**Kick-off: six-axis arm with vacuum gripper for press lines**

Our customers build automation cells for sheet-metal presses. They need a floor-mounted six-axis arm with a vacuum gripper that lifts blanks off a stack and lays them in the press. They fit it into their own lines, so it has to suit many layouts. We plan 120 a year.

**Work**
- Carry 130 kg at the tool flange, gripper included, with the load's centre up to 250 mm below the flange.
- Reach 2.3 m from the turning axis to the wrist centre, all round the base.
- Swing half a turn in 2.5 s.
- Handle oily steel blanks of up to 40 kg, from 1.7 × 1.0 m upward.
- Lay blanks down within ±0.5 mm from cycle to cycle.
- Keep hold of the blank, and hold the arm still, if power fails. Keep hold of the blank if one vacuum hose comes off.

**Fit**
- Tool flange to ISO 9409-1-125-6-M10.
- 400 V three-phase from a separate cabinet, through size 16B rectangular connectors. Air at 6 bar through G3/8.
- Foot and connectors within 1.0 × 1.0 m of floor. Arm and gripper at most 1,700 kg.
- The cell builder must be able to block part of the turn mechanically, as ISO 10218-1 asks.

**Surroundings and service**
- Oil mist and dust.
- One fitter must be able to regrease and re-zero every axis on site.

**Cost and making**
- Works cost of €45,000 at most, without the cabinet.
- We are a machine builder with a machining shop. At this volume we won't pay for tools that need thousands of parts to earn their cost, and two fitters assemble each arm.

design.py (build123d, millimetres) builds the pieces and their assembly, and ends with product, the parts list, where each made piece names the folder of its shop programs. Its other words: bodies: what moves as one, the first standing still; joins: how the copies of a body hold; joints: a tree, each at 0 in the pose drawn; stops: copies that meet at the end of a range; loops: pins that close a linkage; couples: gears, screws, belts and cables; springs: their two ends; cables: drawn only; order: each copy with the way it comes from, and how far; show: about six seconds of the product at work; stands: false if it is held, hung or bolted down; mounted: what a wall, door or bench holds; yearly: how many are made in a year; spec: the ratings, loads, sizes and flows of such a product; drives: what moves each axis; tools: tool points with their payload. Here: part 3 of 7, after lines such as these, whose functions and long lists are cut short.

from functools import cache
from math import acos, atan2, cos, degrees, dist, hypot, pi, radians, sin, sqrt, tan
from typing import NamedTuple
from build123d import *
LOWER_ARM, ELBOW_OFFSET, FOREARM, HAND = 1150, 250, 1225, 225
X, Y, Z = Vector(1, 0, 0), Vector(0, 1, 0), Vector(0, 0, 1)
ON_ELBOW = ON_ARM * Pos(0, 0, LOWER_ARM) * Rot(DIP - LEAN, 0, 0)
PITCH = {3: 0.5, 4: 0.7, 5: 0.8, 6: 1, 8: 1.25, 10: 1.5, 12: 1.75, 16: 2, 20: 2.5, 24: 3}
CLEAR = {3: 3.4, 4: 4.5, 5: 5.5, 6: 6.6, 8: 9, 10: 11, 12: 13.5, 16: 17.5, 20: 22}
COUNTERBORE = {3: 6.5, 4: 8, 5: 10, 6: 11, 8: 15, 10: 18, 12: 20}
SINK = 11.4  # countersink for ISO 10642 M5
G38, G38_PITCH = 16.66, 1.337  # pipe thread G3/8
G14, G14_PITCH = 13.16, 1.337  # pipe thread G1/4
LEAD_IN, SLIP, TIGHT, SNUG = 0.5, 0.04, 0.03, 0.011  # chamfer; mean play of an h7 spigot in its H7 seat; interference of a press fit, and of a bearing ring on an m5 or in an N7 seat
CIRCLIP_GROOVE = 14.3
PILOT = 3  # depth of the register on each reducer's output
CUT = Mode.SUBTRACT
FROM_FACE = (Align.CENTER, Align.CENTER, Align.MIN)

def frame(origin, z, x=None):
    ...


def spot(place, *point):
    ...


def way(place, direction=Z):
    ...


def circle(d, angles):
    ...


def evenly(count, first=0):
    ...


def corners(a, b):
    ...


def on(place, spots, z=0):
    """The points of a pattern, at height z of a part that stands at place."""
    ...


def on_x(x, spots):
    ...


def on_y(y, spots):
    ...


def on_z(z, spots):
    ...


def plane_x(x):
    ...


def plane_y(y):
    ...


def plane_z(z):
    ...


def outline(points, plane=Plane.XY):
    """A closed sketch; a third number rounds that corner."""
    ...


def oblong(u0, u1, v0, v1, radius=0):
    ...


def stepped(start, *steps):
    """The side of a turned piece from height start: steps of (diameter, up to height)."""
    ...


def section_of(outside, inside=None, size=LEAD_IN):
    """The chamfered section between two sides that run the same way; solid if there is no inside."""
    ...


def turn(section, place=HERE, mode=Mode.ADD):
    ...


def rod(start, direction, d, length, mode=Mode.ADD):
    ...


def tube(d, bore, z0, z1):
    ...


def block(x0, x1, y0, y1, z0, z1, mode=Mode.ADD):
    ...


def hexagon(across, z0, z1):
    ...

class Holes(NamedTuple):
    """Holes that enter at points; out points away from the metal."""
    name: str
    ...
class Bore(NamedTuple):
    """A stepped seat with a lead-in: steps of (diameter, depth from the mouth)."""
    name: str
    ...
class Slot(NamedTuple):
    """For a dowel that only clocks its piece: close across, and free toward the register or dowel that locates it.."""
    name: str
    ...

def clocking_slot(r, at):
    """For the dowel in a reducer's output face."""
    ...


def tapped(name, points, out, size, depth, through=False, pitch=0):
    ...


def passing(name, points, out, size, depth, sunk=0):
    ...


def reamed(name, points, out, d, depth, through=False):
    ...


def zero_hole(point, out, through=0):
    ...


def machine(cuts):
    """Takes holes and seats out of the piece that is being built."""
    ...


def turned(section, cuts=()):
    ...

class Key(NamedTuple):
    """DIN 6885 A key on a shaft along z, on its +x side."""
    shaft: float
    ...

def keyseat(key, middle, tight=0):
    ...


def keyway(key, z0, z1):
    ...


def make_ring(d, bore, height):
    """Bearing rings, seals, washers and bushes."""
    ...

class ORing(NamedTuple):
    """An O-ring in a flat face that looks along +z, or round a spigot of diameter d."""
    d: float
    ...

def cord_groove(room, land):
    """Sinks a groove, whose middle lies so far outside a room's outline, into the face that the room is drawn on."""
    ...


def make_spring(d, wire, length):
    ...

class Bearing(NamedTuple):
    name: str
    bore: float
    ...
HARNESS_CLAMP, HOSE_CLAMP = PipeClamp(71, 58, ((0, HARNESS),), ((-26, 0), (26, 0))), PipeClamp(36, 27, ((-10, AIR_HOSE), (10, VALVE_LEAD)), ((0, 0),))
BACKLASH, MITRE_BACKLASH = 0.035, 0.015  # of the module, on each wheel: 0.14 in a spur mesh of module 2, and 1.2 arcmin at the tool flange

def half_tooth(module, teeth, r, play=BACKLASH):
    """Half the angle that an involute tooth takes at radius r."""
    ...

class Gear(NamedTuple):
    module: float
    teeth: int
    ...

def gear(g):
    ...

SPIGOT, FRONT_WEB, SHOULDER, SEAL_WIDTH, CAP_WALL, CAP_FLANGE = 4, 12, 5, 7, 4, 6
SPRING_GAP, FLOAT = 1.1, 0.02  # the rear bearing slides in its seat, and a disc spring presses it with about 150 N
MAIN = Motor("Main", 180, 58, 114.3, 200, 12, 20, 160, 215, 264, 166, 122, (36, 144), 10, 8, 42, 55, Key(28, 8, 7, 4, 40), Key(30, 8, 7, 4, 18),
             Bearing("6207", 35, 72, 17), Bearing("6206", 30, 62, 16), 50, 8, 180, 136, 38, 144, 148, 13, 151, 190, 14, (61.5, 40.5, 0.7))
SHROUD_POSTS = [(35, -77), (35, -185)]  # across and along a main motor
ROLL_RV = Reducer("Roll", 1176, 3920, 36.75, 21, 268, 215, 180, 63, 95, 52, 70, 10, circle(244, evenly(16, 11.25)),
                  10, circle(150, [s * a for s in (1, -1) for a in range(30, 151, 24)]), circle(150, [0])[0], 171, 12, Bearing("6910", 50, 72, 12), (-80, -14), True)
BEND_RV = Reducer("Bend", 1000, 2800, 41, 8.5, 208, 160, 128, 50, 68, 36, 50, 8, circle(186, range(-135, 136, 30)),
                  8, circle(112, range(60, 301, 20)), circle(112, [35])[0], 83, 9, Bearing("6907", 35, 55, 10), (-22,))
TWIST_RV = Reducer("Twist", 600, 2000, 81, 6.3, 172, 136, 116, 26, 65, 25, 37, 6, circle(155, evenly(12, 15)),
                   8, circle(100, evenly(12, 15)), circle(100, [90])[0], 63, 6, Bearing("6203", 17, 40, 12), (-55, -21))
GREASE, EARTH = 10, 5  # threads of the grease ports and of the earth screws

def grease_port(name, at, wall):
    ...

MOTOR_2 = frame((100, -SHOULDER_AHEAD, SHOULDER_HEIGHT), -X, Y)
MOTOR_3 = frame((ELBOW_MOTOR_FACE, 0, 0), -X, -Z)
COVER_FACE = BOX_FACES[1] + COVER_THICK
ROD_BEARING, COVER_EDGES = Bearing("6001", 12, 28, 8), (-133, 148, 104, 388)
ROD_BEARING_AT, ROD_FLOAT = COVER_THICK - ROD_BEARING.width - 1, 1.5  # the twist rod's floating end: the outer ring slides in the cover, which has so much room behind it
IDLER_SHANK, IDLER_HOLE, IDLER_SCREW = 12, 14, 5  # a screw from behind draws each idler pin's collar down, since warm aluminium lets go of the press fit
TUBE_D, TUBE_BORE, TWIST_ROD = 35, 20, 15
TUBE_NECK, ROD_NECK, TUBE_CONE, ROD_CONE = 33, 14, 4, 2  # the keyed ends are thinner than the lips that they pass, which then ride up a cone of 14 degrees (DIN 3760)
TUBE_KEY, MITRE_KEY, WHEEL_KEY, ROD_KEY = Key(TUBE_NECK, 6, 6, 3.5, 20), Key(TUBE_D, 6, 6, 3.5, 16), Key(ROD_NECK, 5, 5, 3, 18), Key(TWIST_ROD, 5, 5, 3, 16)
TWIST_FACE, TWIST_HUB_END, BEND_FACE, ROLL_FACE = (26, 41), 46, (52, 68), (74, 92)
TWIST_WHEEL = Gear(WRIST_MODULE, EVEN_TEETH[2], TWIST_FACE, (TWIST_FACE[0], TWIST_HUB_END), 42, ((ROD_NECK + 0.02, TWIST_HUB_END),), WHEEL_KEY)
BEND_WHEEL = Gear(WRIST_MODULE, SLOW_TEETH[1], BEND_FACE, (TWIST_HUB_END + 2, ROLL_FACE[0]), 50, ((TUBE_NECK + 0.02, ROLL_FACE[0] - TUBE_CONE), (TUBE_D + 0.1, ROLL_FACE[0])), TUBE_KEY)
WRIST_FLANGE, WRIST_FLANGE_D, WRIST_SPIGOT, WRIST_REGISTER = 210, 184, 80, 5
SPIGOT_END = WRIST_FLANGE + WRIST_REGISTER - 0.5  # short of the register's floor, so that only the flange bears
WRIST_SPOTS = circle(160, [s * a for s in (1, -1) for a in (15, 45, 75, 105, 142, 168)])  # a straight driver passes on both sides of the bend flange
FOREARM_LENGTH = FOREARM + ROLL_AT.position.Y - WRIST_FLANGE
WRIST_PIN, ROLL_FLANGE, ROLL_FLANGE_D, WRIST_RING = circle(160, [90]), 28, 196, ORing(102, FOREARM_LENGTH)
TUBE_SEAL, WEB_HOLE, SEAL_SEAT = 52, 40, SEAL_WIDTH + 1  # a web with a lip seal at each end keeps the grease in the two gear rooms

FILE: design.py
TUBE_SEALS = [frame((0, 0, SEAL_SEAT), -Z), Pos(0, 0, FOREARM_LENGTH - WRIST_REGISTER - SEAL_SEAT)]
FOREARM_CLAMP_AT = frame((-96, 0, FOREARM_LENGTH - 35), -X, Y)
FOREARM_CUTS = [
    Bore("roll register", [Vector(0, 0, -PILOT)], -Z, [(ROLL_RV.output, PILOT)]),
    Bore("roll seal seat", [Vector(0, 0, 0)], -Z, [(TUBE_SEAL, SEAL_SEAT)]),
    Bore("wrist register", [Vector(0, 0, FOREARM_LENGTH)], Z, [(WRIST_SPIGOT, WRIST_REGISTER)]),
    Bore("wrist seal seat", [Vector(0, 0, FOREARM_LENGTH - WRIST_REGISTER)], Z, [(TUBE_SEAL, SEAL_SEAT)]),
    tapped("roll threads", on_z(0, ROLL_RV.spots), -Z, ROLL_RV.size, 18),
    clocking_slot(ROLL_RV, Pos(0, 0, 0)),
    tapped("wrist threads", on_z(FOREARM_LENGTH, WRIST_SPOTS), Z, 8, 21),
    reamed("wrist dowel hole", on_z(FOREARM_LENGTH, WRIST_PIN), Z, 8, 11),
    tapped("hose clamp thread", on(FOREARM_CLAMP_AT, HOSE_CLAMP.spots), -X, 6, 11), zero_hole((0, ROLL_FLANGE_D / 2, ROLL_FLANGE / 2), Y),
]
FOREARM_OUTSIDE = [(ROLL_FLANGE_D / 2, -PILOT), (ROLL_FLANGE_D / 2, ROLL_FLANGE, 2), (66, ROLL_FLANGE, 3), (66, 160), (70, 430, 200), (84, 505, 30), (92, 535, 30), (WRIST_FLANGE_D / 2, FOREARM_LENGTH)]
FOREARM_INSIDE = [(WEB_HOLE / 2, -PILOT), (WEB_HOLE / 2, 16), (52, 20, 10), (52, 160), (56, 430, 200), (70, 520, 30), (66, FOREARM_LENGTH - 26, 10),
                  (WEB_HOLE / 2, FOREARM_LENGTH - 22), (WEB_HOLE / 2, FOREARM_LENGTH)]


@cache
def forearm_casting():
    with BuildPart() as part:
        turn(FOREARM_OUTSIDE + FOREARM_INSIDE[::-1])
        extrude(outline(oblong(-20, 20, -17, 17, 5), Plane(FOREARM_CLAMP_AT)), -10, taper=-3)  # pad for the hose clamp
    return part.part


def make_forearm():
    with BuildPart() as part:
        add(forearm_casting())
        turn(WRIST_RING.groove, mode=CUT)
        machine(FOREARM_CUTS)
    return part.part


# ---------------------------------------------------------------- wrist body, about the wrist's centre
BEND_OUTPUT, BEND_FLANGE, BULB, WRIST_NECK, TIP, TIP_BORE = -52, 12, 88, 80, -45, 36
BEND_ON_WRIST = frame((BEND_OUTPUT, 0, 0), X, Y)
BEND_ON_SWING = frame((BEND_OUTPUT, 0, 0), X, Z)
QUILL_FLOOR, QUILL_PLAY = 112, 0.4  # the mitre gear's thrust keeps the rear bearing against the forearm, and the front one stands so far off its seat's floor
QUILL_BEARING, QUILL_BEARINGS_AT = Bearing("6008", 40, 68, 15), (QUILL_FLOOR + QUILL_PLAY, WRIST_FLANGE - 10)
CROSS_BEARING, SMALL_BEARING, SHIM = Bearing("6302", TWIST_ROD, 42, 13), Bearing("6202", TWIST_ROD, 35, 11), 1  # each mitre gear is set by the shims behind it, which are picked in steps of 0.1
GEAR_WAY, NECK_CORES = (63, 15), (57, 62)  # the bend mitre gear's way is bored with the seat, down to this y, and leaves the abutment that a 6008 needs
CARTRIDGE, CARTRIDGE_ENDS, MITRE_WAY = 50, (35, 78), 44
CARTRIDGE_SEAT = CARTRIDGE + SLIP  # a cartridge is set with retaining compound, so that nothing squeezes its bearings
TIP_SPOTS = circle(47, evenly(4, 45))
TIP_AT = frame((0, TIP, 0), -Y, X)
BEND_FLANGE_D, WRIST_OUTLET, NECK_BLOCK = 136, frame((10, 0, BULB / 2), Z), (69, 155, 24)  # the block on the neck: out to x, from y, half height
NECK_WEB, WEB_CORNER, WEB_ROOT = 56, 10, 5  # a web ties the back of the bend flange to the neck: its width and radii
WRIST_CUTS = [
    Bore("bend register", [spot(BEND_ON_WRIST, 0, 0, -PILOT)], -X, [(BEND_RV.output, PILOT), (66, 84)]),
    passing("bend screw holes", on(BEND_ON_WRIST, BEND_RV.spots), -X, BEND_RV.size, BEND_FLANGE),
    clocking_slot(BEND_RV, BEND_ON_WRIST),
    Bore("cartridge seat", [Vector(58, 0, 0)], X, [(CARTRIDGE_SEAT, 58 - CARTRIDGE_ENDS[0]), (MITRE_WAY, 32)]),
    Bore("quill seat", [Vector(0, SPIGOT_END, 0)], Y, [(QUILL_BEARING.d, SPIGOT_END - QUILL_FLOOR)]),
    Bore("gear way", [Vector(0, QUILL_FLOOR, 0)], Y, [(GEAR_WAY[0], QUILL_FLOOR - GEAR_WAY[1])], 0),
    passing("flange holes", on_y(WRIST_FLANGE, WRIST_SPOTS), Y, 8, 16),
    Slot("flange dowel slot", *on_y(WRIST_FLANGE, WRIST_PIN), Y, Vector(0, WRIST_FLANGE, 0), 8, 11),
    Bore("window", [TIP_AT.position], -Y, [(TIP_BORE, 22)]),
    tapped("window threads", on(TIP_AT, TIP_SPOTS), -Y, 4, 8),
    tapped("grease outlet", [WRIST_OUTLET.position], Z, GREASE, 13, True), zero_hole((BEND_OUTPUT + BEND_FLANGE / 2, 0, BEND_FLANGE_D / 2), Z),
]


@cache
def wrist_casting():
    back = frame((0, 0, 0), Y)
    with BuildPart() as part:
        turn([(0, BEND_OUTPUT - PILOT), (BEND_FLANGE_D / 2, BEND_OUTPUT - PILOT), (BEND_FLANGE_D / 2, BEND_OUTPUT + BEND_FLANGE), (BULB / 2, BEND_OUTPUT + BEND_FLANGE, 3), (BULB / 2, 42, 12), (31, 42), (31, 58), (0, 58)], frame((0, 0, 0), X))
        turn([(0, TIP), (29, TIP), (29, 0), (WRIST_NECK / 2 - 0.5, 0), (WRIST_NECK / 2 - 0.5, 150, 60), (56, WRIST_FLANGE - 16, 6), (WRIST_FLANGE_D / 2, WRIST_FLANGE - 16, 2), (WRIST_FLANGE_D / 2, WRIST_FLANGE),
              ((WRIST_SPIGOT - SLIP) / 2, WRIST_FLANGE), ((WRIST_SPIGOT - SLIP) / 2, SPIGOT_END - LEAD_IN), (WRIST_SPIGOT / 2 - LEAD_IN, SPIGOT_END), (0, SPIGOT_END)], back)
        extrude(outline(oblong(NECK_BLOCK[1], WRIST_FLANGE - 10, -NECK_BLOCK[2], NECK_BLOCK[2], 4), plane_x(0)), NECK_BLOCK[0])
        with BuildSketch(plane_x(0)) as web:
            Circle(BEND_FLANGE_D / 2)
            Rectangle(BEND_FLANGE_D / 2, NECK_WEB, align=(Align.MIN, Align.CENTER), mode=Mode.INTERSECT)
            fillet(web.vertices().group_by(Axis.X)[-1], WEB_CORNER)
        extrude(amount=BEND_OUTPUT + BEND_FLANGE)
        fillet(part.edges().sort_by_distance((1 - WRIST_NECK / 2, BEND_FLANGE_D / 2, 0))[0], WEB_ROOT)
        turn([(0, 0), *stepped(0, (NECK_CORES[0], QUILL_FLOOR + 3), (NECK_CORES[1], SPIGOT_END)), (0, SPIGOT_END)], back, CUT)
    return part.part


def make_wrist_body():
    with BuildPart() as part:
        add(wrist_casting())
        machine(WRIST_CUTS)
    return part.part


TIP_RING = ORing(TIP_BORE - 0.1, -5.5, True)
TIP_CAP_SECTION = section_of([(TIP_RING.d / 2, -10), *TIP_RING.side, (TIP_RING.d / 2, 0), *stepped(0, (58, 6))])
TIP_CAP_CUTS = [Holes("screw holes", on_z(6, TIP_SPOTS), Z, CLEAR[4], 6, True, sunk=(7.5, 4))]


def make_window_cap():
    return turned(TIP_CAP_SECTION, TIP_CAP_CUTS)


class Mitre(NamedTuple):
    """A lapped mitre gear along z from the apex of its cone."""
    module: float
    teeth: int
    face: float
    over: float  # the tips are turned to this diameter
    hub: float
    end: float
    key: Key
    screw: int
    screw_height: float
    shaft_from: float

    @property
    def screw_at(self):
        """The outer end of the set screw that lies opposite the key."""
        return Vector(-self.key.shaft / 2 - self.screw, 0, self.screw_height)


SMALL_MITRE = Mitre(2, 20, 9, 43, 28, CARTRIDGE_ENDS[0] - SHIM, ROD_KEY, 4, 28, 15)
BIG_MITRE = Mitre(2.5, 24, 11, 61.5, 48, 63, MITRE_KEY, 5, 49, CARTRIDGE_ENDS[0] + SMALL_BEARING.width)


@cache
def make_mitre(g):
    cone, virtual = g.module * g.teeth / sqrt(2), g.teeth * sqrt(2)

    def on_cone(height, distance):
        """Radius and height of the point that stands so far over the pitch cone at the gear's heel, moved in to a distance from the apex."""
        return (cone + height) / sqrt(2) * distance / cone, (cone - height) / sqrt(2) * distance / cone

    def teeth_at(z):
        flank = [(h * g.module, half_tooth(g.module, virtual, cone + max(h, -0.75) * g.module, MITRE_BACKLASH) * sqrt(2)) for h in (-1.25, -0.5, 0.25, 1.1)]
        side = [(z * (cone + h) / (cone - h), a) for h, a in flank]
        tooth = [(r, -a) for r, a in side] + side[::-1]
        return outline([(r * cos(a + 2 * pi * k / g.teeth), r * sin(a + 2 * pi * k / g.teeth)) for k in range(g.teeth) for r, a in tooth], plane_z(z))

    toe, heel = on_cone(-1.5 * g.module, cone - g.face), on_cone(-1.5 * g.module, cone)
    mouth, bore, grips_from = g.key.shaft / 2, (g.key.shaft - 0.02) / 2, g.shaft_from + 0.5
    with BuildPart() as part:
        loft([teeth_at(cone / 4), teeth_at(g.end + 1)], ruled=True)
        turn([(bore, grips_from + 1), (mouth, grips_from), (mouth, toe[1]), toe, on_cone(g.module, cone - g.face), on_cone(g.module, cone), heel, (g.hub / 2, heel[1]), (g.hub / 2, g.end), (bore, g.end)], mode=Mode.INTERSECT)
        rod((0, 0, 0), Z, g.over, g.end, Mode.INTERSECT)
        keyway(g.key, g.shaft_from - 0.5 * (g is SMALL_MITRE), g.end)
        rod((0, 0, g.screw_at.Z), -X, g.screw, g.hub, CUT)
    return part.part


SHAFT_LINE = frame((0, 0, 0), Y, X)  # the two long shafts, from the apex back along the forearm
NESTED_AT, QUILL_START, QUILL_END = CARTRIDGE_ENDS[0], BIG_MITRE.end + SHIM, QUILL_BEARINGS_AT[1] + QUILL_BEARING.width
TUBE_START = BIG_MITRE.shaft_from  # it backs the outer ring of the twist rod's bearing against the mitre gear's thrust
DRIVES_AT = FOREARM + COVER_FACE  # the wrist motors' flanges, along the shafts
TUBE_END, ROD_SHOULDER = DRIVES_AT - TWIST_HUB_END - 0.5, DRIVES_AT - ROD_BEARING_AT - ROD_BEARING.width
ROD_ENDS = (SMALL_MITRE.shaft_from, ROD_SHOULDER + ROD_BEARING.width - 0.5)
MITRE_KEY_AT, SMALL_KEY_AT = BIG_MITRE.end - MITRE_KEY.length / 2, SMALL_MITRE.end - 1 - ROD_KEY.length / 2

TUBE_KEY_AT, WHEEL_KEY_AT = (DRIVES_AT - g.bores[0][1] + g.key.length / 2 + 0.5 for g in (BEND_WHEEL, TWIST_WHEEL))
QUILL_SECTION = section_of(stepped(QUILL_START, (QUILL_BEARING.bore - 1, QUILL_BEARINGS_AT[0]), (QUILL_BEARING.bore, QUILL_BEARINGS_AT[0] + QUILL_BEARING.width),
                                   (47, QUILL_BEARINGS_AT[1]), (QUILL_BEARING.bore, QUILL_END)), stepped(QUILL_START, (TUBE_D + SLIP, QUILL_END)))
TAIL_BEARING = (32, 20, 7)
# Two needle bearings run on the hard rod. The rear one shortens its free span to 670, which puts its first critical speed at 5900 rpm against 3740 in use.
NEEDLES, NEEDLES_AT, ROD_SEAL = Bearing("HK 1516-2RS", TWIST_ROD, 21, 16), (TUBE_START + 44, 760), (23, 3)
NOSE_SINK, NEEDLE_WAY, ROD_SEAL_SEAT = 24, 21.5, 5  # clears the inner ring of the twist rod's bearing, and leads the seal in; lets the rear needle bearing slide down to its seat
TUBE_CUTS = [reamed("front needle seat", [Vector(0, 0, TUBE_START)], -Z, NEEDLES.d, NEEDLES_AT[0] + NEEDLES.width - TUBE_START),
             reamed("rear needle seat", [Vector(0, 0, TUBE_END)], Z, NEEDLES.d, TUBE_END - NEEDLES_AT[1]),
             Holes("needle way", [Vector(0, 0, TUBE_END)], Z, NEEDLE_WAY, TUBE_END - NEEDLES_AT[1] - NEEDLES.width - 4),
             reamed("seal seat", [Vector(0, 0, TUBE_END)], Z, ROD_SEAL[0], ROD_SEAL_SEAT)]
TUBE_STEP, ROD_STEP = DRIVES_AT - ROLL_FACE[0], DRIVES_AT - TWIST_HUB_END - ROD_CONE
TUBE_SECTION = [(TUBE_BORE / 2, TUBE_START), (TUBE_D / 2, TUBE_START), (TUBE_D / 2, TUBE_STEP), (TUBE_NECK / 2, TUBE_STEP + TUBE_CONE), (TUBE_NECK / 2, TUBE_END - LEAD_IN), (TUBE_NECK / 2 - LEAD_IN, TUBE_END), (TUBE_BORE / 2, TUBE_END)]
ROD_SECTION = [(0, ROD_ENDS[0]), (TWIST_ROD / 2 - LEAD_IN, ROD_ENDS[0]), (TWIST_ROD / 2, ROD_ENDS[0] + LEAD_IN), (TWIST_ROD / 2, ROD_STEP),
               *stepped(ROD_STEP + ROD_CONE, (ROD_NECK, ROD_SHOULDER), (ROD_BEARING.bore, ROD_ENDS[1] - LEAD_IN)), (ROD_BEARING.bore / 2 - LEAD_IN, ROD_ENDS[1]), (0, ROD_ENDS[1])]
ROD_THREAD, ROD_WASHER = tapped("end thread", [Vector(0, 0, ROD_ENDS[1])], Z, 4, 20), (16, 4.3, 2)  # its screw draws the bearing on, so that no force goes down the rod


def make_bend_quill():  # bonded on the tube
    return turned(QUILL_SECTION)


def make_bend_tube():  # one piece of ground hollow shafting
    with BuildPart() as part:
        turn(TUBE_SECTION)
        machine(TUBE_CUTS)
        for end, inward in ((TUBE_START, 1), (TUBE_END, -1)):
            turn([(0, end), (NOSE_SINK / 2, end), (0, end + inward * NOSE_SINK / 2)], mode=CUT)
        keyseat(MITRE_KEY, MITRE_KEY_AT)
        keyseat(TUBE_KEY, TUBE_KEY_AT)
    return part.part


def make_twist_rod():
    with BuildPart() as part:
        turn(ROD_SECTION)
        machine([ROD_THREAD])
        keyseat(ROD_KEY, SMALL_KEY_AT)
        keyseat(WHEEL_KEY, WHEEL_KEY_AT)
    return part.part


def make_bend_input():
    """Along z from the apex, through the bend reducer. The mitre gear's thrust goes through its shims into the input bearing."""
    r = BEND_RV
    with BuildPart() as part:
        turn(section_of(stepped(BIG_MITRE.shaft_from, (r.input_bearing.bore, -BEND_OUTPUT - r.seats[0]), (r.collar, -BEND_OUTPUT - r.planets[1]), (r.sun, -BEND_OUTPUT - r.planets[0]),
                                (TAIL_BEARING[1] - 0.04, -BEND_OUTPUT + r.length + 8))))
        keyseat(MITRE_KEY, MITRE_KEY_AT, TIGHT)
    return part.part


# ---------------------------------------------------------------- swinging housing, its spur train and the tool flange
TRAIN_MODULE, TRAIN_TEETH = 2, (26, 25, 24)  # the reducer takes the whole step down, so that these gears carry 9 N m at the rated torque
IDLER_DROP = TRAIN_MODULE * (TRAIN_TEETH[0] + TRAIN_TEETH[1]) / 2
TRAIN_DROP = IDLER_DROP + TRAIN_MODULE * (TRAIN_TEETH[1] + TRAIN_TEETH[2]) / 2
FLANGE_THICK, FLANGE_D, SWING_RING, SWING_DRUM, CASE_FACES, CASE_FLOOR, CASE_BOTTOM = 28, 160, 220, 174, (74, 100), 81, -141
TWIST_ON_SWING = frame((0, 0, FLANGE_THICK - HAND), -Z, X)
TWIST_ON_TOOL = frame((0, 0, FLANGE_THICK), -Z, X)
SWING_FOOT = FLANGE_THICK - HAND + TWIST_RV.back
SWING_RING_THICK, FLANGE_SINK = 18, 10
RING_FACES = (BEND_OUTPUT - BEND_RV.face, BEND_OUTPUT - BEND_RV.face + SWING_RING_THICK)
CASE_SPOTS, PAD_TOP = [(y, z) for y in (-45, 45) for z in (-82, -120)], -63  # the gear case's pad reaches 7 beyond the groove of its O-ring
TWIST_INLET = frame((RING_FACES[0], 0, -122), -X)
SWING_CUTS = [
    Bore("bend reducer seat", [Vector(RING_FACES[0], 0, 0)], -X, [(BEND_RV.body, 34)]),
    passing("bend screw holes", on(BEND_ON_SWING, BEND_RV.case_spots, -BEND_RV.face), -X, BEND_RV.case_size, SWING_RING_THICK),
    Bore("twist reducer seat", [Vector(0, 0, SWING_FOOT)], -Z, [(TWIST_RV.body, 29), (MITRE_WAY, 70)]),
    tapped("twist reducer threads", on(TWIST_ON_SWING, TWIST_RV.case_spots, -TWIST_RV.back), -Z, TWIST_RV.case_size, 15),
    Bore("cartridge seat", [Vector(CASE_FACES[0], 0, -TRAIN_DROP)], X, [(CARTRIDGE_SEAT, CASE_FACES[0] - CARTRIDGE_ENDS[0]), (MITRE_WAY, 68)]),
    tapped("gear case threads", on_x(CASE_FACES[0], CASE_SPOTS), X, 8, 16),
    *grease_port("grease inlet", TWIST_INLET, 68), zero_hole((sum(RING_FACES) / 2, 0, SWING_RING / 2), Z), zero_hole((0, SWING_DRUM / 2, SWING_FOOT + 12), Y),
]


@cache
def swing_casting():
    with BuildPart() as part:
        turn([(0, SWING_FOOT), (SWING_DRUM / 2, SWING_FOOT), (SWING_DRUM / 2, -128, 4), (19, -70), (0, -70)])
        turn(oblong(0, SWING_RING / 2, *RING_FACES), frame((0, 0, 0), X))
        extrude(outline([(-48, -84), (48, -84), (40, SWING_FOOT + 6), (-40, SWING_FOOT + 6)], plane_x(RING_FACES[0])), 28)
        rod((-12, 0, -TRAIN_DROP), X, CARTRIDGE + 12, 64)
        extrude(outline(oblong(-57, 57, CASE_BOTTOM - 1, PAD_TOP, 10), plane_x(48)), CASE_FACES[0] - 48)
        block(CASE_FACES[0], 100, -100, 100, CASE_BOTTOM - 1, 0, CUT)
    return part.part


def make_swing_housing():
    with BuildPart() as part:
        add(swing_casting())
        machine(SWING_CUTS)
    return part.part


BEND_COVER_END = -BEND_RV.length - 12
BEND_COVER_SECTION = section_of([(70, BEND_COVER_END), (SWING_RING / 2 - 2, BEND_COVER_END + 6), (SWING_RING / 2, BEND_COVER_END + 8), (SWING_RING / 2, -BEND_RV.face - 0.5)],
                                [(0, BEND_COVER_END), (0, BEND_COVER_END + 3), *stepped(BEND_COVER_END + 3, (TAIL_BEARING[0], BEND_COVER_END + 10), (BEND_RV.body, -BEND_RV.back), (BEND_RV.flange + 1, -BEND_RV.face - 0.5))])
BEND_INLET = frame((-50, 0, BEND_COVER_END), -Z)
BEND_COVER_CUTS = [tapped("threads", on_z(-BEND_RV.back, BEND_RV.case_spots), Z, BEND_RV.case_size, 15), tapped("grease inlet", [BEND_INLET.position], -Z, GREASE, 10, True)]


def make_bend_cover():
    return turned(BEND_COVER_SECTION, BEND_COVER_CUTS)


SUPPORT_BEARING, SUPPORT_AT, CASE_BOSS, BOSS_DROP = Bearing("6910", CARTRIDGE, 72, 12), 60, 112, 4  # the outer ring floats, since the bend reducer locates the housing
IDLER_AT, CASE_SEAL = 85, 62  # a lip seal on the cartridge keeps the train's grease from that bearing
SIDE_COVER, SIDE_SPOTS = 6, [(-38, 38), (38, 38), (-52, -25), (52, -25), (-49, -101), (49, -101)]
CASE_INLET, CASE_OUTLET, PLUG_SINK = frame((91, -26, CASE_BOTTOM), -Z), frame((88, -66, -44), -Y), 11
CASE_IDLER_SCREW = frame((SUPPORT_AT, 0, -IDLER_DROP), -X)
CASE_CUTS = [
    Bore("bearing seat", [Vector(SUPPORT_AT, 0, 0)], -X, [(SUPPORT_BEARING.d + FLOAT, SUPPORT_BEARING.width + 0.5), (CASE_SEAL - 4, CASE_FLOOR - SUPPORT_AT)]),
    Bore("cartridge hole", [Vector(CASE_FLOOR, 0, -TRAIN_DROP)], X, [(CARTRIDGE + 0.06, CASE_FLOOR - CASE_FACES[0])], 0),
    Bore("seal seat", [Vector(CASE_FLOOR, 0, 0)], X, [(CASE_SEAL, SEAL_WIDTH)]),
    reamed("idler hole", [Vector(CASE_FLOOR, 0, -IDLER_DROP)], X, IDLER_SHANK, IDLER_HOLE),
    Holes("idler screw hole", [CASE_IDLER_SCREW.position], -X, CLEAR[IDLER_SCREW], CASE_FLOOR - SUPPORT_AT - IDLER_HOLE, True, countersink=SINK),
    passing("screw holes", on_x(CASE_FACES[1], CASE_SPOTS), X, 8, CASE_FACES[1] - CASE_FACES[0], 10),
    tapped("cover threads", on_x(CASE_FACES[1], SIDE_SPOTS), X, 5, 12),
    tapped("grease inlet", [CASE_INLET.position], -Z, GREASE, 32, True),
    Holes("grease outlet", [CASE_OUTLET.position], -Y, GREASE, 35, True, PITCH[GREASE], sunk=(COUNTERBORE[GREASE], PLUG_SINK)),
]
CASE_OUTLINE = [(-66, 58, 50), (-66, -60, 100), (-56, CASE_BOTTOM, 14), (56, CASE_BOTTOM, 14), (66, -60, 100), (66, 58, 50)]
CASE_ROOM, CASE_LAND = 33, 2.5
CASE_RING, CASE_RING_AT = ORing(CARTRIDGE + 7, 0), frame((CASE_FACES[0], 0, -TRAIN_DROP), -X, Y)


def train_room(grown=0):
    with BuildSketch(plane_x(CASE_FACES[1])) as sketch:
        with Locations((0, -TRAIN_DROP / 2)):
            SlotCenterToCenter(TRAIN_DROP, 2 * (CASE_ROOM + grown), rotation=90)
    return sketch.sketch


def make_wrist_gear_case():
    with BuildPart() as part:
        extrude(outline(CASE_OUTLINE, plane_x(CASE_FACES[0])), CASE_FACES[1] - CASE_FACES[0])
        rod((SUPPORT_AT, 0, -BOSS_DROP), X, CASE_BOSS, CASE_FACES[0] - SUPPORT_AT)
        extrude(train_room(), CASE_FLOOR - CASE_FACES[1], mode=CUT)
        cord_groove(train_room, CASE_LAND)
        turn(CASE_RING.groove, CASE_RING_AT, CUT)
        machine(CASE_CUTS)
    return part.part


def make_wrist_side_cover():
    with BuildPart() as part:
        extrude(outline(CASE_OUTLINE), SIDE_COVER)
        with Locations(*on_z(SIDE_COVER, SIDE_SPOTS)):
            CounterSinkHole(CLEAR[5] / 2, SINK / 2, counter_sink_angle=90)
    return part.part


CROSS_BEARINGS_AT, SHAFT_COLLAR = (CARTRIDGE_ENDS[0], CARTRIDGE_ENDS[1] - 2 - CROSS_BEARING.width), 20
TRAIN_FACE = (83, 96)
TRAIN_HUB, TRAIN_KEY_AT = (CARTRIDGE_ENDS[1], TRAIN_FACE[1]), TRAIN_FACE[1] - 1.5 - ROD_KEY.length / 2
CARTRIDGE_NOSE = TRAIN_FACE[0] - 1  # it carries the case's seal, and leads its lip in. The outer rings slide into the cartridge; the one against its shoulder is bonded
CARTRIDGE_SECTION = section_of([*stepped(CARTRIDGE_ENDS[0], (CARTRIDGE, CARTRIDGE_NOSE - 2)), (CARTRIDGE / 2 - 1.2, CARTRIDGE_NOSE)],
                               stepped(CARTRIDGE_ENDS[0], (CROSS_BEARING.d + FLOAT, CARTRIDGE_ENDS[1] - 2), (34, CARTRIDGE_NOSE)))
CIRCLIP_END = (CIRCLIP_GROOVE, TRAIN_FACE[1] + 1.1), (TWIST_ROD, TRAIN_FACE[1] + 3)
CROSS_SHAFT_SECTION = section_of(stepped(ROD_ENDS[0], (TWIST_ROD, CROSS_BEARINGS_AT[0] + CROSS_BEARING.width), (SHAFT_COLLAR, CROSS_BEARINGS_AT[1]), (TWIST_ROD, TRAIN_FACE[1]), *CIRCLIP_END), size=0.3)
IDLER_FOOT = CASE_FLOOR - IDLER_HOLE + 1
IDLER_THREAD = tapped("end thread", [Vector(0, 0, IDLER_FOOT)], -Z, IDLER_SCREW, 11)
IDLER_PIN_SECTION = section_of(stepped(IDLER_FOOT, (IDLER_SHANK + 0.02, CASE_FLOOR), (SHAFT_COLLAR, IDLER_AT), (TWIST_ROD, TRAIN_FACE[1]), *CIRCLIP_END), size=0.3)
CROSS_GEAR, OUTPUT_GEAR = (Gear(TRAIN_MODULE, teeth, TRAIN_FACE, TRAIN_HUB, 28, ((TWIST_ROD - 0.02, TRAIN_FACE[1]),), ROD_KEY) for teeth in TRAIN_TEETH[::2])
IDLER_GEAR = Gear(TRAIN_MODULE, TRAIN_TEETH[1], TRAIN_FACE, TRAIN_FACE, 0, ((30, IDLER_AT), (SMALL_BEARING.d, TRAIN_FACE[1])))


@cache
def make_bearing_cartridge():
    return turned(CARTRIDGE_SECTION)


@cache
def make_cross_shaft():
    with BuildPart() as part:
        turn(CROSS_SHAFT_SECTION)
        for middle in (SMALL_KEY_AT, TRAIN_KEY_AT):
            keyseat(ROD_KEY, middle)
    return part.part


@cache
def make_idler_pin():
    return turned(IDLER_PIN_SECTION, [IDLER_THREAD])


def make_cross_gear():
    return gear(CROSS_GEAR)


@cache
def make_idler_gear():
    return gear(IDLER_GEAR)


def make_output_gear():
    return gear(OUTPUT_GEAR)


def make_twist_input():
    """Along z from the apex, through the twist reducer."""
    r, face = TWIST_RV, HAND - FLANGE_THICK - TRAIN_DROP
    with BuildPart() as part:
        turn(section_of(stepped(ROD_ENDS[0], (TWIST_ROD, SMALL_MITRE.end + SHIM), (r.sun, face + r.planets[1]), *r.journals(face), (r.collar, face - 7))))
        keyseat(ROD_KEY, SMALL_KEY_AT, TIGHT)
    return part.part


# ISO 9409-1-125-6-M10: 125 circle, six M10, a 10 H7 dowel hole, an 80 H7 pilot and a 160 h8 rim
TOOL_SPOTS, TOOL_PIN, TOOL_PILOT, TOOL_PILOT_DEPTH = circle(125, evenly(6)), circle(125, [30]), 80, 8
TWIST_OUTLET = frame((*circle(FLANGE_D, [210])[0], (TOOL_PILOT_DEPTH + FLANGE_THICK) / 2), (*circle(2, [210])[0], 0))  # in the rim, between two twist screws, so that it is reached with the gripper on
FLANGE_SECTION = section_of(stepped(0, (FLANGE_D, FLANGE_THICK + PILOT)), stepped(0, (TOOL_PILOT, TOOL_PILOT_DEPTH), (0, FLANGE_THICK), (TWIST_RV.output, FLANGE_THICK + PILOT)))
FLANGE_CUTS = [passing("twist screw holes", on(TWIST_ON_TOOL, TWIST_RV.spots, FLANGE_THICK), -Z, TWIST_RV.size, FLANGE_THICK, FLANGE_SINK),
               tapped("tool threads", on_z(0, TOOL_SPOTS), -Z, 10, 19), reamed("tool dowel hole", on_z(0, TOOL_PIN), -Z, 10, 11),
               clocking_slot(TWIST_RV, TWIST_ON_TOOL),
               *grease_port("grease outlet", TWIST_OUTLET, FLANGE_D / 2), Holes("grease well", [Vector(0, 0, FLANGE_THICK)], Z, 12, 14), zero_hole((0, FLANGE_D / 2, 20), Y)]


def make_tool_flange():
    return turned(FLANGE_SECTION, FLANGE_CUTS)


# ---------------------------------------------------------------- gripper, below the flange's face
SPINE, SPINE_WALL, SPINE_HALF, SPINE_DROP = 50, 6, 716, 36
BAR, BAR_WALL, BAR_HALF, BAR_DROP, PLUG_RIB = 32, 3, 429, 85, 3
BAR_ROWS, END_CUP, MIDDLE_CUP, STEM_OFFSET = (-673, -361, 361, 673), 393, 102, 46
MOUNT_WIDE, MOUNT_LONG, MOUNT_PLATE, MOUNT_GAP, MOUNT_BOTTOM, SHELF = 45, 105, 16, 0.5, -70, (26, 200, 10)
MOUNT_SPOTS = [(x, y) for x in (-35, 35) for y in (-90, -28, 28, 90)]
SADDLE_PILOT, EJECTOR_AT, EJECTOR_SPOTS = 6, Pos(0, 155, 0), [(0, -30), (0, 30)]
SADDLE_CUTS = [passing("flange screw holes", on_z(MOUNT_GAP - SPINE_DROP, TOOL_SPOTS), -Z, 10, SPINE_DROP - MOUNT_GAP, SPINE_DROP - MOUNT_GAP - 14),
               tapped("cap threads", on_z(MOUNT_GAP - SPINE_DROP, MOUNT_SPOTS), -Z, 8, 18),
               Slot("dowel slot", *on_z(0, TOOL_PIN), Z, Vector(0, 0, 0), 10, 11),
               tapped("ejector threads", on(EJECTOR_AT, EJECTOR_SPOTS), Z, 5, SHELF[2], True)]
MOUNT_CAP_CUTS = [passing("screw holes", on_z(MOUNT_BOTTOM, MOUNT_SPOTS), -Z, 8, -MOUNT_BOTTOM - SPINE_DROP - MOUNT_GAP, 5)]
MOUNT_PLAN = oblong(-MOUNT_WIDE, MOUNT_WIDE, -MOUNT_LONG, MOUNT_LONG, 8)


def saddle_plan():
    with BuildSketch() as plan:
        Circle(FLANGE_D / 2)
        add(outline(MOUNT_PLAN))
        add(outline(oblong(-SHELF[0], SHELF[0], 0, SHELF[1], 8)))
        fillet(plan.vertices().filter_by(lambda v: abs(hypot(v.X, v.Y) - FLANGE_D / 2) < 0.01 and abs(v.Y) > 1 or abs(abs(v.X) - SHELF[0]) + abs(v.Y - MOUNT_LONG) < 0.01), 8)
    return plan.sketch


def make_mount_saddle():
    with BuildPart() as part:
        extrude(saddle_plan(), -MOUNT_PLATE)
        block(-MOUNT_WIDE, MOUNT_WIDE, MOUNT_LONG, SHELF[1], -MOUNT_PLATE, -SHELF[2], CUT)
        extrude(outline(MOUNT_PLAN), MOUNT_GAP - SPINE_DROP)
        turn(section_of(stepped(-1, (TOOL_PILOT - SLIP, SADDLE_PILOT))))
        rod((0, -SHELF[1], -SPINE_DROP), Y, SPINE, 2 * SHELF[1], CUT)
        machine(SADDLE_CUTS)
    return part.part


def make_mount_cap():
    with BuildPart() as part:
        extrude(outline(MOUNT_PLAN, plane_z(MOUNT_BOTTOM)), -MOUNT_BOTTOM - SPINE_DROP - MOUNT_GAP)
        rod((0, -SHELF[1], -SPINE_DROP), Y, SPINE, 2 * SHELF[1], CUT)
        machine(MOUNT_CAP_CUTS)
    return part.part


BRANCHES = [y + (45 if y < 0 else -45) for y in BAR_ROWS]  # each bar's hose distributor stands on the spine
SPINE_CUTS = [tapped("distributor threads", on_z(SPINE / 2, [(0, y) for y in BRANCHES]), Z, 6, SPINE_WALL + 2, True)]


def make_spine():
    with BuildPart() as part:
        turn(oblong(SPINE / 2 - SPINE_WALL, SPINE / 2, -SPINE_HALF, SPINE_HALF), frame((0, 0, 0), Y))
        machine(SPINE_CUTS)
    return part.part


@cache
def make_crossbar():
    with BuildPart() as part:
        turn(oblong(BAR / 2 - BAR_WALL, BAR / 2, -BAR_HALF, BAR_HALF), frame((0, 0, 0), X))
    return part.part


@cache
def make_tube_plug(d, wall, rib=0):
    """Its flange bears on the tube's end; the bore squeezes the wall under its three barbs by 15%. A bar's plug is sunk between two crossed ribs."""
    r = d / 2 - wall
    barbs = [p for z in (-5, -10, -15) for p in ((r - 1.6, z), (r + 0.9, z), (r + 0.9, z - 1))]
    with BuildPart() as part:
        turn([(0, 2), (d / 2 - 1.5, 2), (d / 2 - 1.5, 0), (r - 1.6, 0), *barbs, (r - 1.6, -20), (r - 5, -20), (r - 5, -5), (0, -5)])
        if rib:
            rod((0, 0, 0.5), Z, d - 5, 2, CUT)
            with Locations((0, 0, 0.5)), PolarLocations(0, 2, 0, 180):
                Box(d - 4, rib, 1.5, align=FROM_FACE)
    return part.part


CLAMP_WIDE, CLAMP_DEEP, CLAMP_ENDS, SLIT, BORE_PLAY = 34, 24, (-90, 53), 2, 0.04
BAR_BELOW = SPINE_DROP - BAR_DROP
UPPER_PINCH, LOWER_PINCH = [(y, 43) for y in (-15, 15)], [(x, -79) for x in (-18, 18)]
CLAMP_CUTS = [
    Bore("spine bore", [Vector(0, -CLAMP_DEEP, 0)], -Y, [(SPINE + BORE_PLAY, 2 * CLAMP_DEEP)], 2),
    Bore("bar bore", [Vector(-CLAMP_WIDE, 0, BAR_BELOW)], -X, [(BAR + BORE_PLAY, 2 * CLAMP_WIDE)]),
    tapped("upper pinch threads", on_x(CLAMP_WIDE, UPPER_PINCH), X, 6, CLAMP_WIDE, True),
    passing("upper pinch holes", on_x(-CLAMP_WIDE, UPPER_PINCH), -X, 6, CLAMP_WIDE, 7),
    tapped("lower pinch threads", on_y(CLAMP_DEEP, LOWER_PINCH), Y, 8, CLAMP_DEEP, True),
    passing("lower pinch holes", on_y(-CLAMP_DEEP, LOWER_PINCH), -Y, 8, CLAMP_DEEP, 8.5),
    tapped("set screw thread", [Vector(0, -CLAMP_DEEP, BAR_BELOW)], -Y, 5, CLAMP_DEEP - BAR / 2 + 1, True),
]


@cache
def make_cross_clamp():
    with BuildPart() as part:
        block(-CLAMP_WIDE, CLAMP_WIDE, -CLAMP_DEEP, CLAMP_DEEP, *CLAMP_ENDS)
        machine(CLAMP_CUTS)
        block(-SLIT / 2, SLIT / 2, -CLAMP_DEEP, CLAMP_DEEP, 0, CLAMP_ENDS[1], CUT)
        block(-CLAMP_WIDE, CLAMP_WIDE, -SLIT / 2, SLIT / 2, CLAMP_ENDS[0], BAR_BELOW, CUT)
    return part.part


HOLDER_HALF, HOLDER_ENDS, JAW_X, JAW_Y, JAW_SCREW = 23, (-38, 40), (21, 38), (-30, 36), (30, 28)
GUIDE, GUIDE_PITCH, GUIDE_BODY, GUIDE_HEAD, GUIDE_FLATS = 30, 1.5, 28, 10, 46
HOLDER_CUTS = [
    Bore("bar bore", [Vector(JAW_X[1], 0, 0)], X, [(BAR + BORE_PLAY, JAW_X[1] - JAW_X[0])]),
    Bore("guide bore", [Vector(0, STEM_OFFSET, HOLDER_ENDS[0])], -Z, [(GUIDE_BODY, 54)]),
    tapped("guide thread", [Vector(0, STEM_OFFSET, HOLDER_ENDS[1])], Z, GUIDE, 20, False, GUIDE_PITCH),
    tapped("pinch thread", on_y(JAW_Y[0], [JAW_SCREW]), -Y, 6, -JAW_Y[0], True),
    passing("pinch hole", on_y(JAW_Y[1], [JAW_SCREW]), Y, 6, JAW_Y[1]),
    tapped("set screw thread", [Vector(JAW_SCREW[0], 0, HOLDER_ENDS[0])], -Z, 5, -HOLDER_ENDS[0] - BAR / 2 + 1, True),
]


def holder_blank():
    with BuildPart() as part:
        block(-HOLDER_HALF, HOLDER_HALF, STEM_OFFSET - HOLDER_HALF, STEM_OFFSET + HOLDER_HALF, *HOLDER_ENDS)
        block(*JAW_X, *JAW_Y, *HOLDER_ENDS)
    return part.part


@cache
def make_stem_holder():
    with BuildPart() as part:
        add(holder_blank())
        machine(HOLDER_CUTS)
        block(*JAW_X, -SLIT / 2, SLIT / 2, 0, HOLDER_ENDS[1], CUT)
    return part.part


STEM, STEM_NECK, STEM_BORE, STROKE, STEM_SHOULDER, STEM_FOOT, SPRING_ROOF = 22, 14, 7, 25, -16, -145, 36
GUIDE_TOP = HOLDER_ENDS[1] + GUIDE_HEAD
NUT_HEIGHT, JAM_NUT, NUT_FLATS, ADAPTER, ADAPTER_LENGTH, NIPPLE_GAP = 11, 7, 24, 32, 39, 7
NECK_THREAD = GUIDE_TOP - 3
# The stem slides in two dry polymer bushes, 70 apart, and its thread stays above the upper one.
SHANK_BUSH, NECK_BUSH, NECK_BUSH_AT, BUSH_PLAY = Bearing("shank", STEM, 24, 20), Bearing("neck", STEM_NECK, 16, 8), SPRING_ROOF + 2, 0.06
NUT_TOP = GUIDE_TOP + NUT_HEIGHT
STEM_TOP, STEM_END, CUP_TOP = NUT_TOP + JAM_NUT, STEM_FOOT - 14, STEM_FOOT - ADAPTER_LENGTH - NIPPLE_GAP
CUP, CUP_HEIGHT, CUP_RIBS = 100, 39, 6
STEM_SPRING, STEM_WIRE, STEM_COILS, STEM_FREE = 19.5, 1.6, 9, 68
GUIDE_SECTION = section_of(stepped(HOLDER_ENDS[0], (GUIDE_BODY - 0.1, 23), (GUIDE, HOLDER_ENDS[1] - 3), (27.5, HOLDER_ENDS[1]), (54, GUIDE_TOP)),
                           stepped(HOLDER_ENDS[0], (SHANK_BUSH.d, HOLDER_ENDS[0] + SHANK_BUSH.width), (STEM + 0.5, STEM_SHOULDER + STROKE), (20.4, SPRING_ROOF), (STEM_NECK + 0.5, NECK_BUSH_AT), (NECK_BUSH.d, GUIDE_TOP)))
STEM_SECTION = section_of(stepped(STEM_END, (G38, STEM_FOOT - 3), (14.5, STEM_FOOT), (STEM, STEM_SHOULDER), (STEM_NECK, STEM_TOP)), stepped(STEM_END, (STEM_BORE, STEM_TOP)))
STEM_CUTS = [tapped("fitting thread", [Vector(0, 0, STEM_TOP)], Z, 8, 10, False, 1)]
NUT_SECTION = section_of(stepped(GUIDE_TOP, (28, NUT_TOP)), stepped(GUIDE_TOP, (STEM_NECK, NUT_TOP)))
ADAPTER_SECTION = section_of(stepped(STEM_FOOT - ADAPTER_LENGTH, (ADAPTER, STEM_FOOT)), stepped(STEM_FOOT - ADAPTER_LENGTH, (G38, STEM_FOOT)), 1)
ADAPTER_FLATS = 29


@cache
def make_stem_guide():
    with BuildPart() as part:
        turn(GUIDE_SECTION)
        extrude(outline(circle(GUIDE_FLATS / cos(pi / 6), evenly(6)), plane_z(HOLDER_ENDS[0])), GUIDE_TOP - HOLDER_ENDS[0], mode=Mode.INTERSECT)
    return part.part


def make_stem_bush(b):
    return make_ring(b.d + 2 * TIGHT, b.bore + BUSH_PLAY, b.width)


@cache
def make_stem():
    return turned(STEM_SECTION, STEM_CUTS)


@cache
def make_stem_nut():
    with BuildPart() as part:
        turn(NUT_SECTION)
        block(-NUT_FLATS / 2, NUT_FLATS / 2, -20, 20, GUIDE_TOP, NUT_TOP, Mode.INTERSECT)
    return part.part


@cache
def make_cup_adapter():
    with BuildPart() as part:
        turn(ADAPTER_SECTION)
        block(-ADAPTER_FLATS / 2, ADAPTER_FLATS / 2, -20, 20, STEM_FOOT - ADAPTER_LENGTH, STEM_FOOT, Mode.INTERSECT)
    return part.part


def make_stem_spring():
    return make_spring(STEM_SPRING, STEM_WIRE, SPRING_ROOF - STEM_SHOULDER)


CHECK_VALVE = 12


@cache
def make_check_valve():
    """It shuts off a cup that has lost the sheet, so that the others keep their vacuum. Drawn open, without its ball."""
    with BuildPart() as part:
        tube(G38, 4.5, -CHECK_VALVE, 0)
        extrude(outline(circle(9.2, evenly(6)), plane_z(-CHECK_VALVE)), 4, mode=CUT)
    return part.part


@cache
def make_cup_nipple():
    """R3/8 at both ends."""
    with BuildPart() as part:
        hexagon(17, 0, NIPPLE_GAP)
        rod((0, 0, -9), Z, G38, NIPPLE_GAP + 19)
        rod((0, 0, -9), Z, 9, NIPPLE_GAP + 19, CUT)
    return part.part


@cache
def make_suction_cup():
    """One and a half bellows, with a female G3/8 insert, and ribs inside that keep a thin sheet flat."""
    r, h = CUP / 2, CUP_HEIGHT
    with BuildPart() as part:
        turn([(G38 / 2, 0), (14, 0), (32, -2, 4), (34, -10, 2), (r + 1.5, -20, 2.4), (34, -28, 2), (r, -h + 1), (r - 0.5, -h), (31, -30.5, 3), (31, -26), (44, -20), (30, -13), (14, -13), (G38 / 2, -11)])
        with Locations((0, 0, -18)), PolarLocations(20, CUP_RIBS):
            Box(18, 4, 12)
    return part.part


FITTING_HEIGHT, FITTING_REACH, FITTING_THREAD, HOSE = 9, 16, 8, 6
FEED_HEIGHT, FEED_REACH, FEED_HOSE, BRANCH_INLET = 13, 20, 8, 22


@cache
def make_fitting(thread, outlets, hose=HOSE, height=FITTING_HEIGHT, reach=FITTING_REACH):
    """A swivelling push-in fitting, with outlets at these angles."""
    with BuildPart() as part:
        rod((0, 0, 0), -Z, thread, FITTING_THREAD)
        rod((0, 0, 0), Z, hose + 7, height + hose / 2 + 3)
        for u, v in circle(2, outlets):
            rod((0, 0, height), (u, v, 0), hose + 4.5, reach)
            rod((0, 0, height), (u, v, 0), hose + 0.2, reach, CUT)
        rod((0, 0, height + 2), -Z, 0.75 * hose, height + 2 + FITTING_THREAD, CUT)
    return part.part


@cache
def make_branch_fitting():
    """A swivelling distributor on a blind stud: one inlet over three outlets."""
    with BuildPart() as part:
        rod((0, 0, 0), -Z, 6, FITTING_THREAD)
        rod((0, 0, 0), Z, FEED_HOSE + 7, BRANCH_INLET + FEED_HOSE / 2 + 3)
        for height, hose, reach, angles in ((FITTING_HEIGHT, HOSE, FITTING_REACH, (0, 90, 180)), (BRANCH_INLET, FEED_HOSE, FEED_REACH, (90,))):
            for u, v in circle(2, angles):
                rod((0, 0, height), (u, v, 0), hose + 4.5, reach)
                rod((0, 0, height), (u, v, 0), hose + 0.2, reach, CUT)
        rod((0, 0, FITTING_HEIGHT - 2), Z, 0.75 * FEED_HOSE, BRANCH_INLET - FITTING_HEIGHT + 4, CUT)
    return part.part


# Two vacuum circuits, each with its own nozzle, valves and switch: one for the outer bars, one for the inner. Either holds the rated blank,
# and with 0.85 l it reaches -0.6 bar in 0.3 s.
EJECTOR, EJECTOR_GRIP = (22, 45, 50), 22  # half width, half length, height
EJECTOR_PORTS = [frame((s * EJECTOR[0], 10, EJECTOR[2] / 2), X * s, Y) for s in (-1, 1)]


def make_ejector():
    w, l, h = EJECTOR
    with BuildPart() as part:
        extrude(outline(oblong(-w, w, -l, l, 4)), h)
        machine([passing("screw holes", on_z(h, EJECTOR_SPOTS), Z, 5, h, h - EJECTOR_GRIP), *[Holes("vacuum port", [at.position], way(at), G14, 11) for at in EJECTOR_PORTS]])
    return part.part


# ---------------------------------------------------------------- sheet metal, harness guides and electrics
def angle_section(a, b, t, r):
    """An L with its outside corner at the origin and legs a and b along the two axes."""
    return [(0, 0, r + t), (a, 0), (a, t), (t, t, r), (t, b), (0, b)]


def channel_section(half, leg, t, r):
    """A U that stands on the first axis."""
    return [(-half, 0, r + t), (half, 0, r + t), (half, leg), (half - t, leg), (half - t, t, r), (t - half, t, r), (t - half, leg), (-half, leg)]


SHEET, SHEET_RADIUS = 2, 2
SHROUD_HALF, SHROUD_LEG, SHROUD_ENDS, FAN_MIDDLE = 106, 190, (-272, -36), -190  # along the shoulder motor
SHROUD_LOW_LEG = 160  # shorter than the upper one, to clear the brake's ram
SHROUD_AT = MOTOR_2 * Pos(-SHROUD_HALF, 0, 0)
FAN, FAN_DEPTH, FAN_THROAT, FAN_SPOTS = 160, 40, 150, corners(69, 69)
FAN_AT = SHROUD_AT * frame((0, 0, FAN_MIDDLE), -X, Y)
POST_HEIGHT = SHROUD_HALF - SHEET - MAIN.side / 2
POST_PLACES, GUARD_POSTS = ([at * frame((s * across, s * MAIN.side / 2, along), Y * s) for s in (1, -1) for across, along in posts] for at, posts in ((MOTOR_2, SHROUD_POSTS), (ON_ELBOW * MOTOR_3, SHROUD_POSTS[1:])))
SHROUD_CUTS = [Holes("air inlet", [Vector(0, 0, FAN_MIDDLE)], -X, FAN_THROAT, SHEET, True),
               passing("fan holes", on_x(0, [(u, FAN_MIDDLE + v) for u, v in FAN_SPOTS]), -X, 4, SHEET),
               *[passing("post holes", [Vector(SHROUD_HALF + s * across, s * SHROUD_HALF, along) for across, along in SHROUD_POSTS], Y * s, 5, SHEET) for s in (1, -1)]]


def make_fan_shroud():
    with BuildPart() as part:
        extrude(outline([(v, u, *r) for u, v, *r in channel_section(SHROUD_HALF, SHROUD_LEG, SHEET, SHEET_RADIUS)], plane_z(SHROUD_ENDS[0])), SHROUD_ENDS[1] - SHROUD_ENDS[0])
        block(SHROUD_LOW_LEG, SHROUD_LEG, 0, SHROUD_HALF, *SHROUD_ENDS, CUT)
        machine(SHROUD_CUTS)
    return part.part

ENCODER_GUARD_AT, GUARD_BACK, GUARD_LEG = MOTOR_3 * Pos(0, 0, SHROUD_ENDS[0]), 60, 110  # over the end of the elbow motor
GUARD_SIDE = [(GUARD_BACK, 0), (GUARD_BACK, 20), (MAIN.side / 2, 20, 4), (MAIN.side / 2, GUARD_LEG, 4)]
GUARD_WINDOW = oblong(-55, 55, 32, 62, 4)
GUARD_CUTS = [passing("post hole", [Vector(s * SHROUD_POSTS[1][0], s * SHROUD_HALF, SHROUD_POSTS[1][1] - SHROUD_ENDS[0])], Y * s, 5, SHEET) for s in (1, -1)]


def make_encoder_guard():
    with BuildPart() as part:
        extrude(outline(channel_section(SHROUD_HALF, GUARD_LEG, SHEET, SHEET_RADIUS), plane_x(0)), MAIN.side / 2, both=True)
        extrude(outline(GUARD_SIDE + [(-u, *rest) for u, *rest in GUARD_SIDE[::-1]], plane_y(0)), SHROUD_HALF, both=True, mode=Mode.INTERSECT)
        extrude(outline(GUARD_WINDOW, plane_y(0)), SHROUD_HALF, both=True, mode=CUT)
        machine(GUARD_CUTS)
    return part.part


@cache
def make_shroud_post():
    with BuildPart() as part:
        hexagon(8, 0, POST_HEIGHT)
        rod((0, 0, 0), -Z, 5, 7)
        rod((0, 0, POST_HEIGHT), -Z, 5, 10, CUT)
    return part.part


def make_fan():  # its impeller is drawn fast to its frame
    with BuildPart() as part:
        extrude(outline(oblong(-FAN / 2, FAN / 2, -FAN / 2, FAN / 2, 6)), FAN_DEPTH)
        rod((0, 0, 0), Z, FAN_THROAT, FAN_DEPTH, CUT)
        rod((0, 0, 0), Z, 56, FAN_DEPTH - 3)
        with PolarLocations(0, 2, 45, 180):
            Box(FAN_THROAT + 4, 5, 3, align=FROM_FACE)
        with PolarLocations(49, 7), Locations((0, 0, 21)):
            Box(47, 46, 1.5, rotation=(32, 0, 0))
        machine([passing("screw holes", on_z(FAN_DEPTH, FAN_SPOTS), Z, 4, FAN_DEPTH)])
    return part.part


GUARD_WIRE = 2


@cache
def make_fan_guard():
    with BuildPart() as part:
        for d in range(24, 155, 26):
            with Locations((0, 0, 1.5 * GUARD_WIRE - 0.4)):
                Torus(d / 2, GUARD_WIRE / 2)
        with PolarLocations(0, 2, 45, 180), Locations((0, 2.5, 0), (0, -2.5, 0)):
            Box(2 * hypot(*FAN_SPOTS[0]), GUARD_WIRE, GUARD_WIRE, align=FROM_FACE)
        for u, v in FAN_SPOTS:
            rod((u, v, 0), Z, 11, GUARD_WIRE)
        machine([passing("eyes", on_z(GUARD_WIRE, FAN_SPOTS), Z, 4, GUARD_WIRE)])
    return part.part


JUNCTION_AT = frame((228, 90, 670), X, Y)  # the middle of its back; z points to the lid
JUNCTION_HALF, JUNCTION_TALL, JUNCTION_DEEP, JUNCTION_SIDE, LIP = 90, 146, 180, 176.5, 34
LID_SCREWS = [(v, JUNCTION_DEEP - 16) for v in (-100, 100)]
POST_SCREWS = [(v, z) for v in (-130, -56) for z in (24, 100)]
BOARD, BOARD_AT, BOARD_SPOTS, BOARD_LIFT = (100, 80, 1.6), (0, 85), corners(44, 34), 8
CELL_HOLDER_AT, CELL_HOLDER_SPOTS, CELL_HOLDER_HOLE = (0, 22), [(-23.24, 6), (23.24, -6)], 2.64  # a Keystone 2460 holder for one 3.6 V lithium cell of size AA
STRIP_AT, STRIP_SPOTS = (0, 10), [(-60, 0), (60, 0)]
EARTH_BAR_AT, EARTH_BAR_SPOTS, EARTH_BAR_HEIGHT, EARTH_WAYS = (0, -38), [(-52, 0), (52, 0)], 20, [(9 * k - 40.5, 0) for k in range(10)]
GROMMET, GROMMET_HOLE, GROMMET_AT = (130, 56), (120, 46), -85
BOX_EARTH = frame((-64, -21, SHEET), Z, X)
CLINCH, STANDOFF = {4: (7.9, 5.4), 5: (8.7, 6.4)}, 4.2  # body and shank of a self-clinching nut; a self-clinching standoff
TERMINAL_SPOTS = [(x + u, y + v) for (x, y), spots in ((STRIP_AT, STRIP_SPOTS), (EARTH_BAR_AT, EARTH_BAR_SPOTS)) for u, v in spots]
SMALL_CLINCHES = [frame(p, -Z) for p in on_z(0, TERMINAL_SPOTS)] + [frame(p, -X * s) for s in (1, -1) for p in on_x(s * (JUNCTION_HALF - SHEET), LID_SCREWS)]
LARGE_CLINCHES = [frame(BOX_EARTH.position - Z * SHEET, -Z)] + [frame(p, -X) for p in on_x(JUNCTION_HALF - SHEET, POST_SCREWS)]
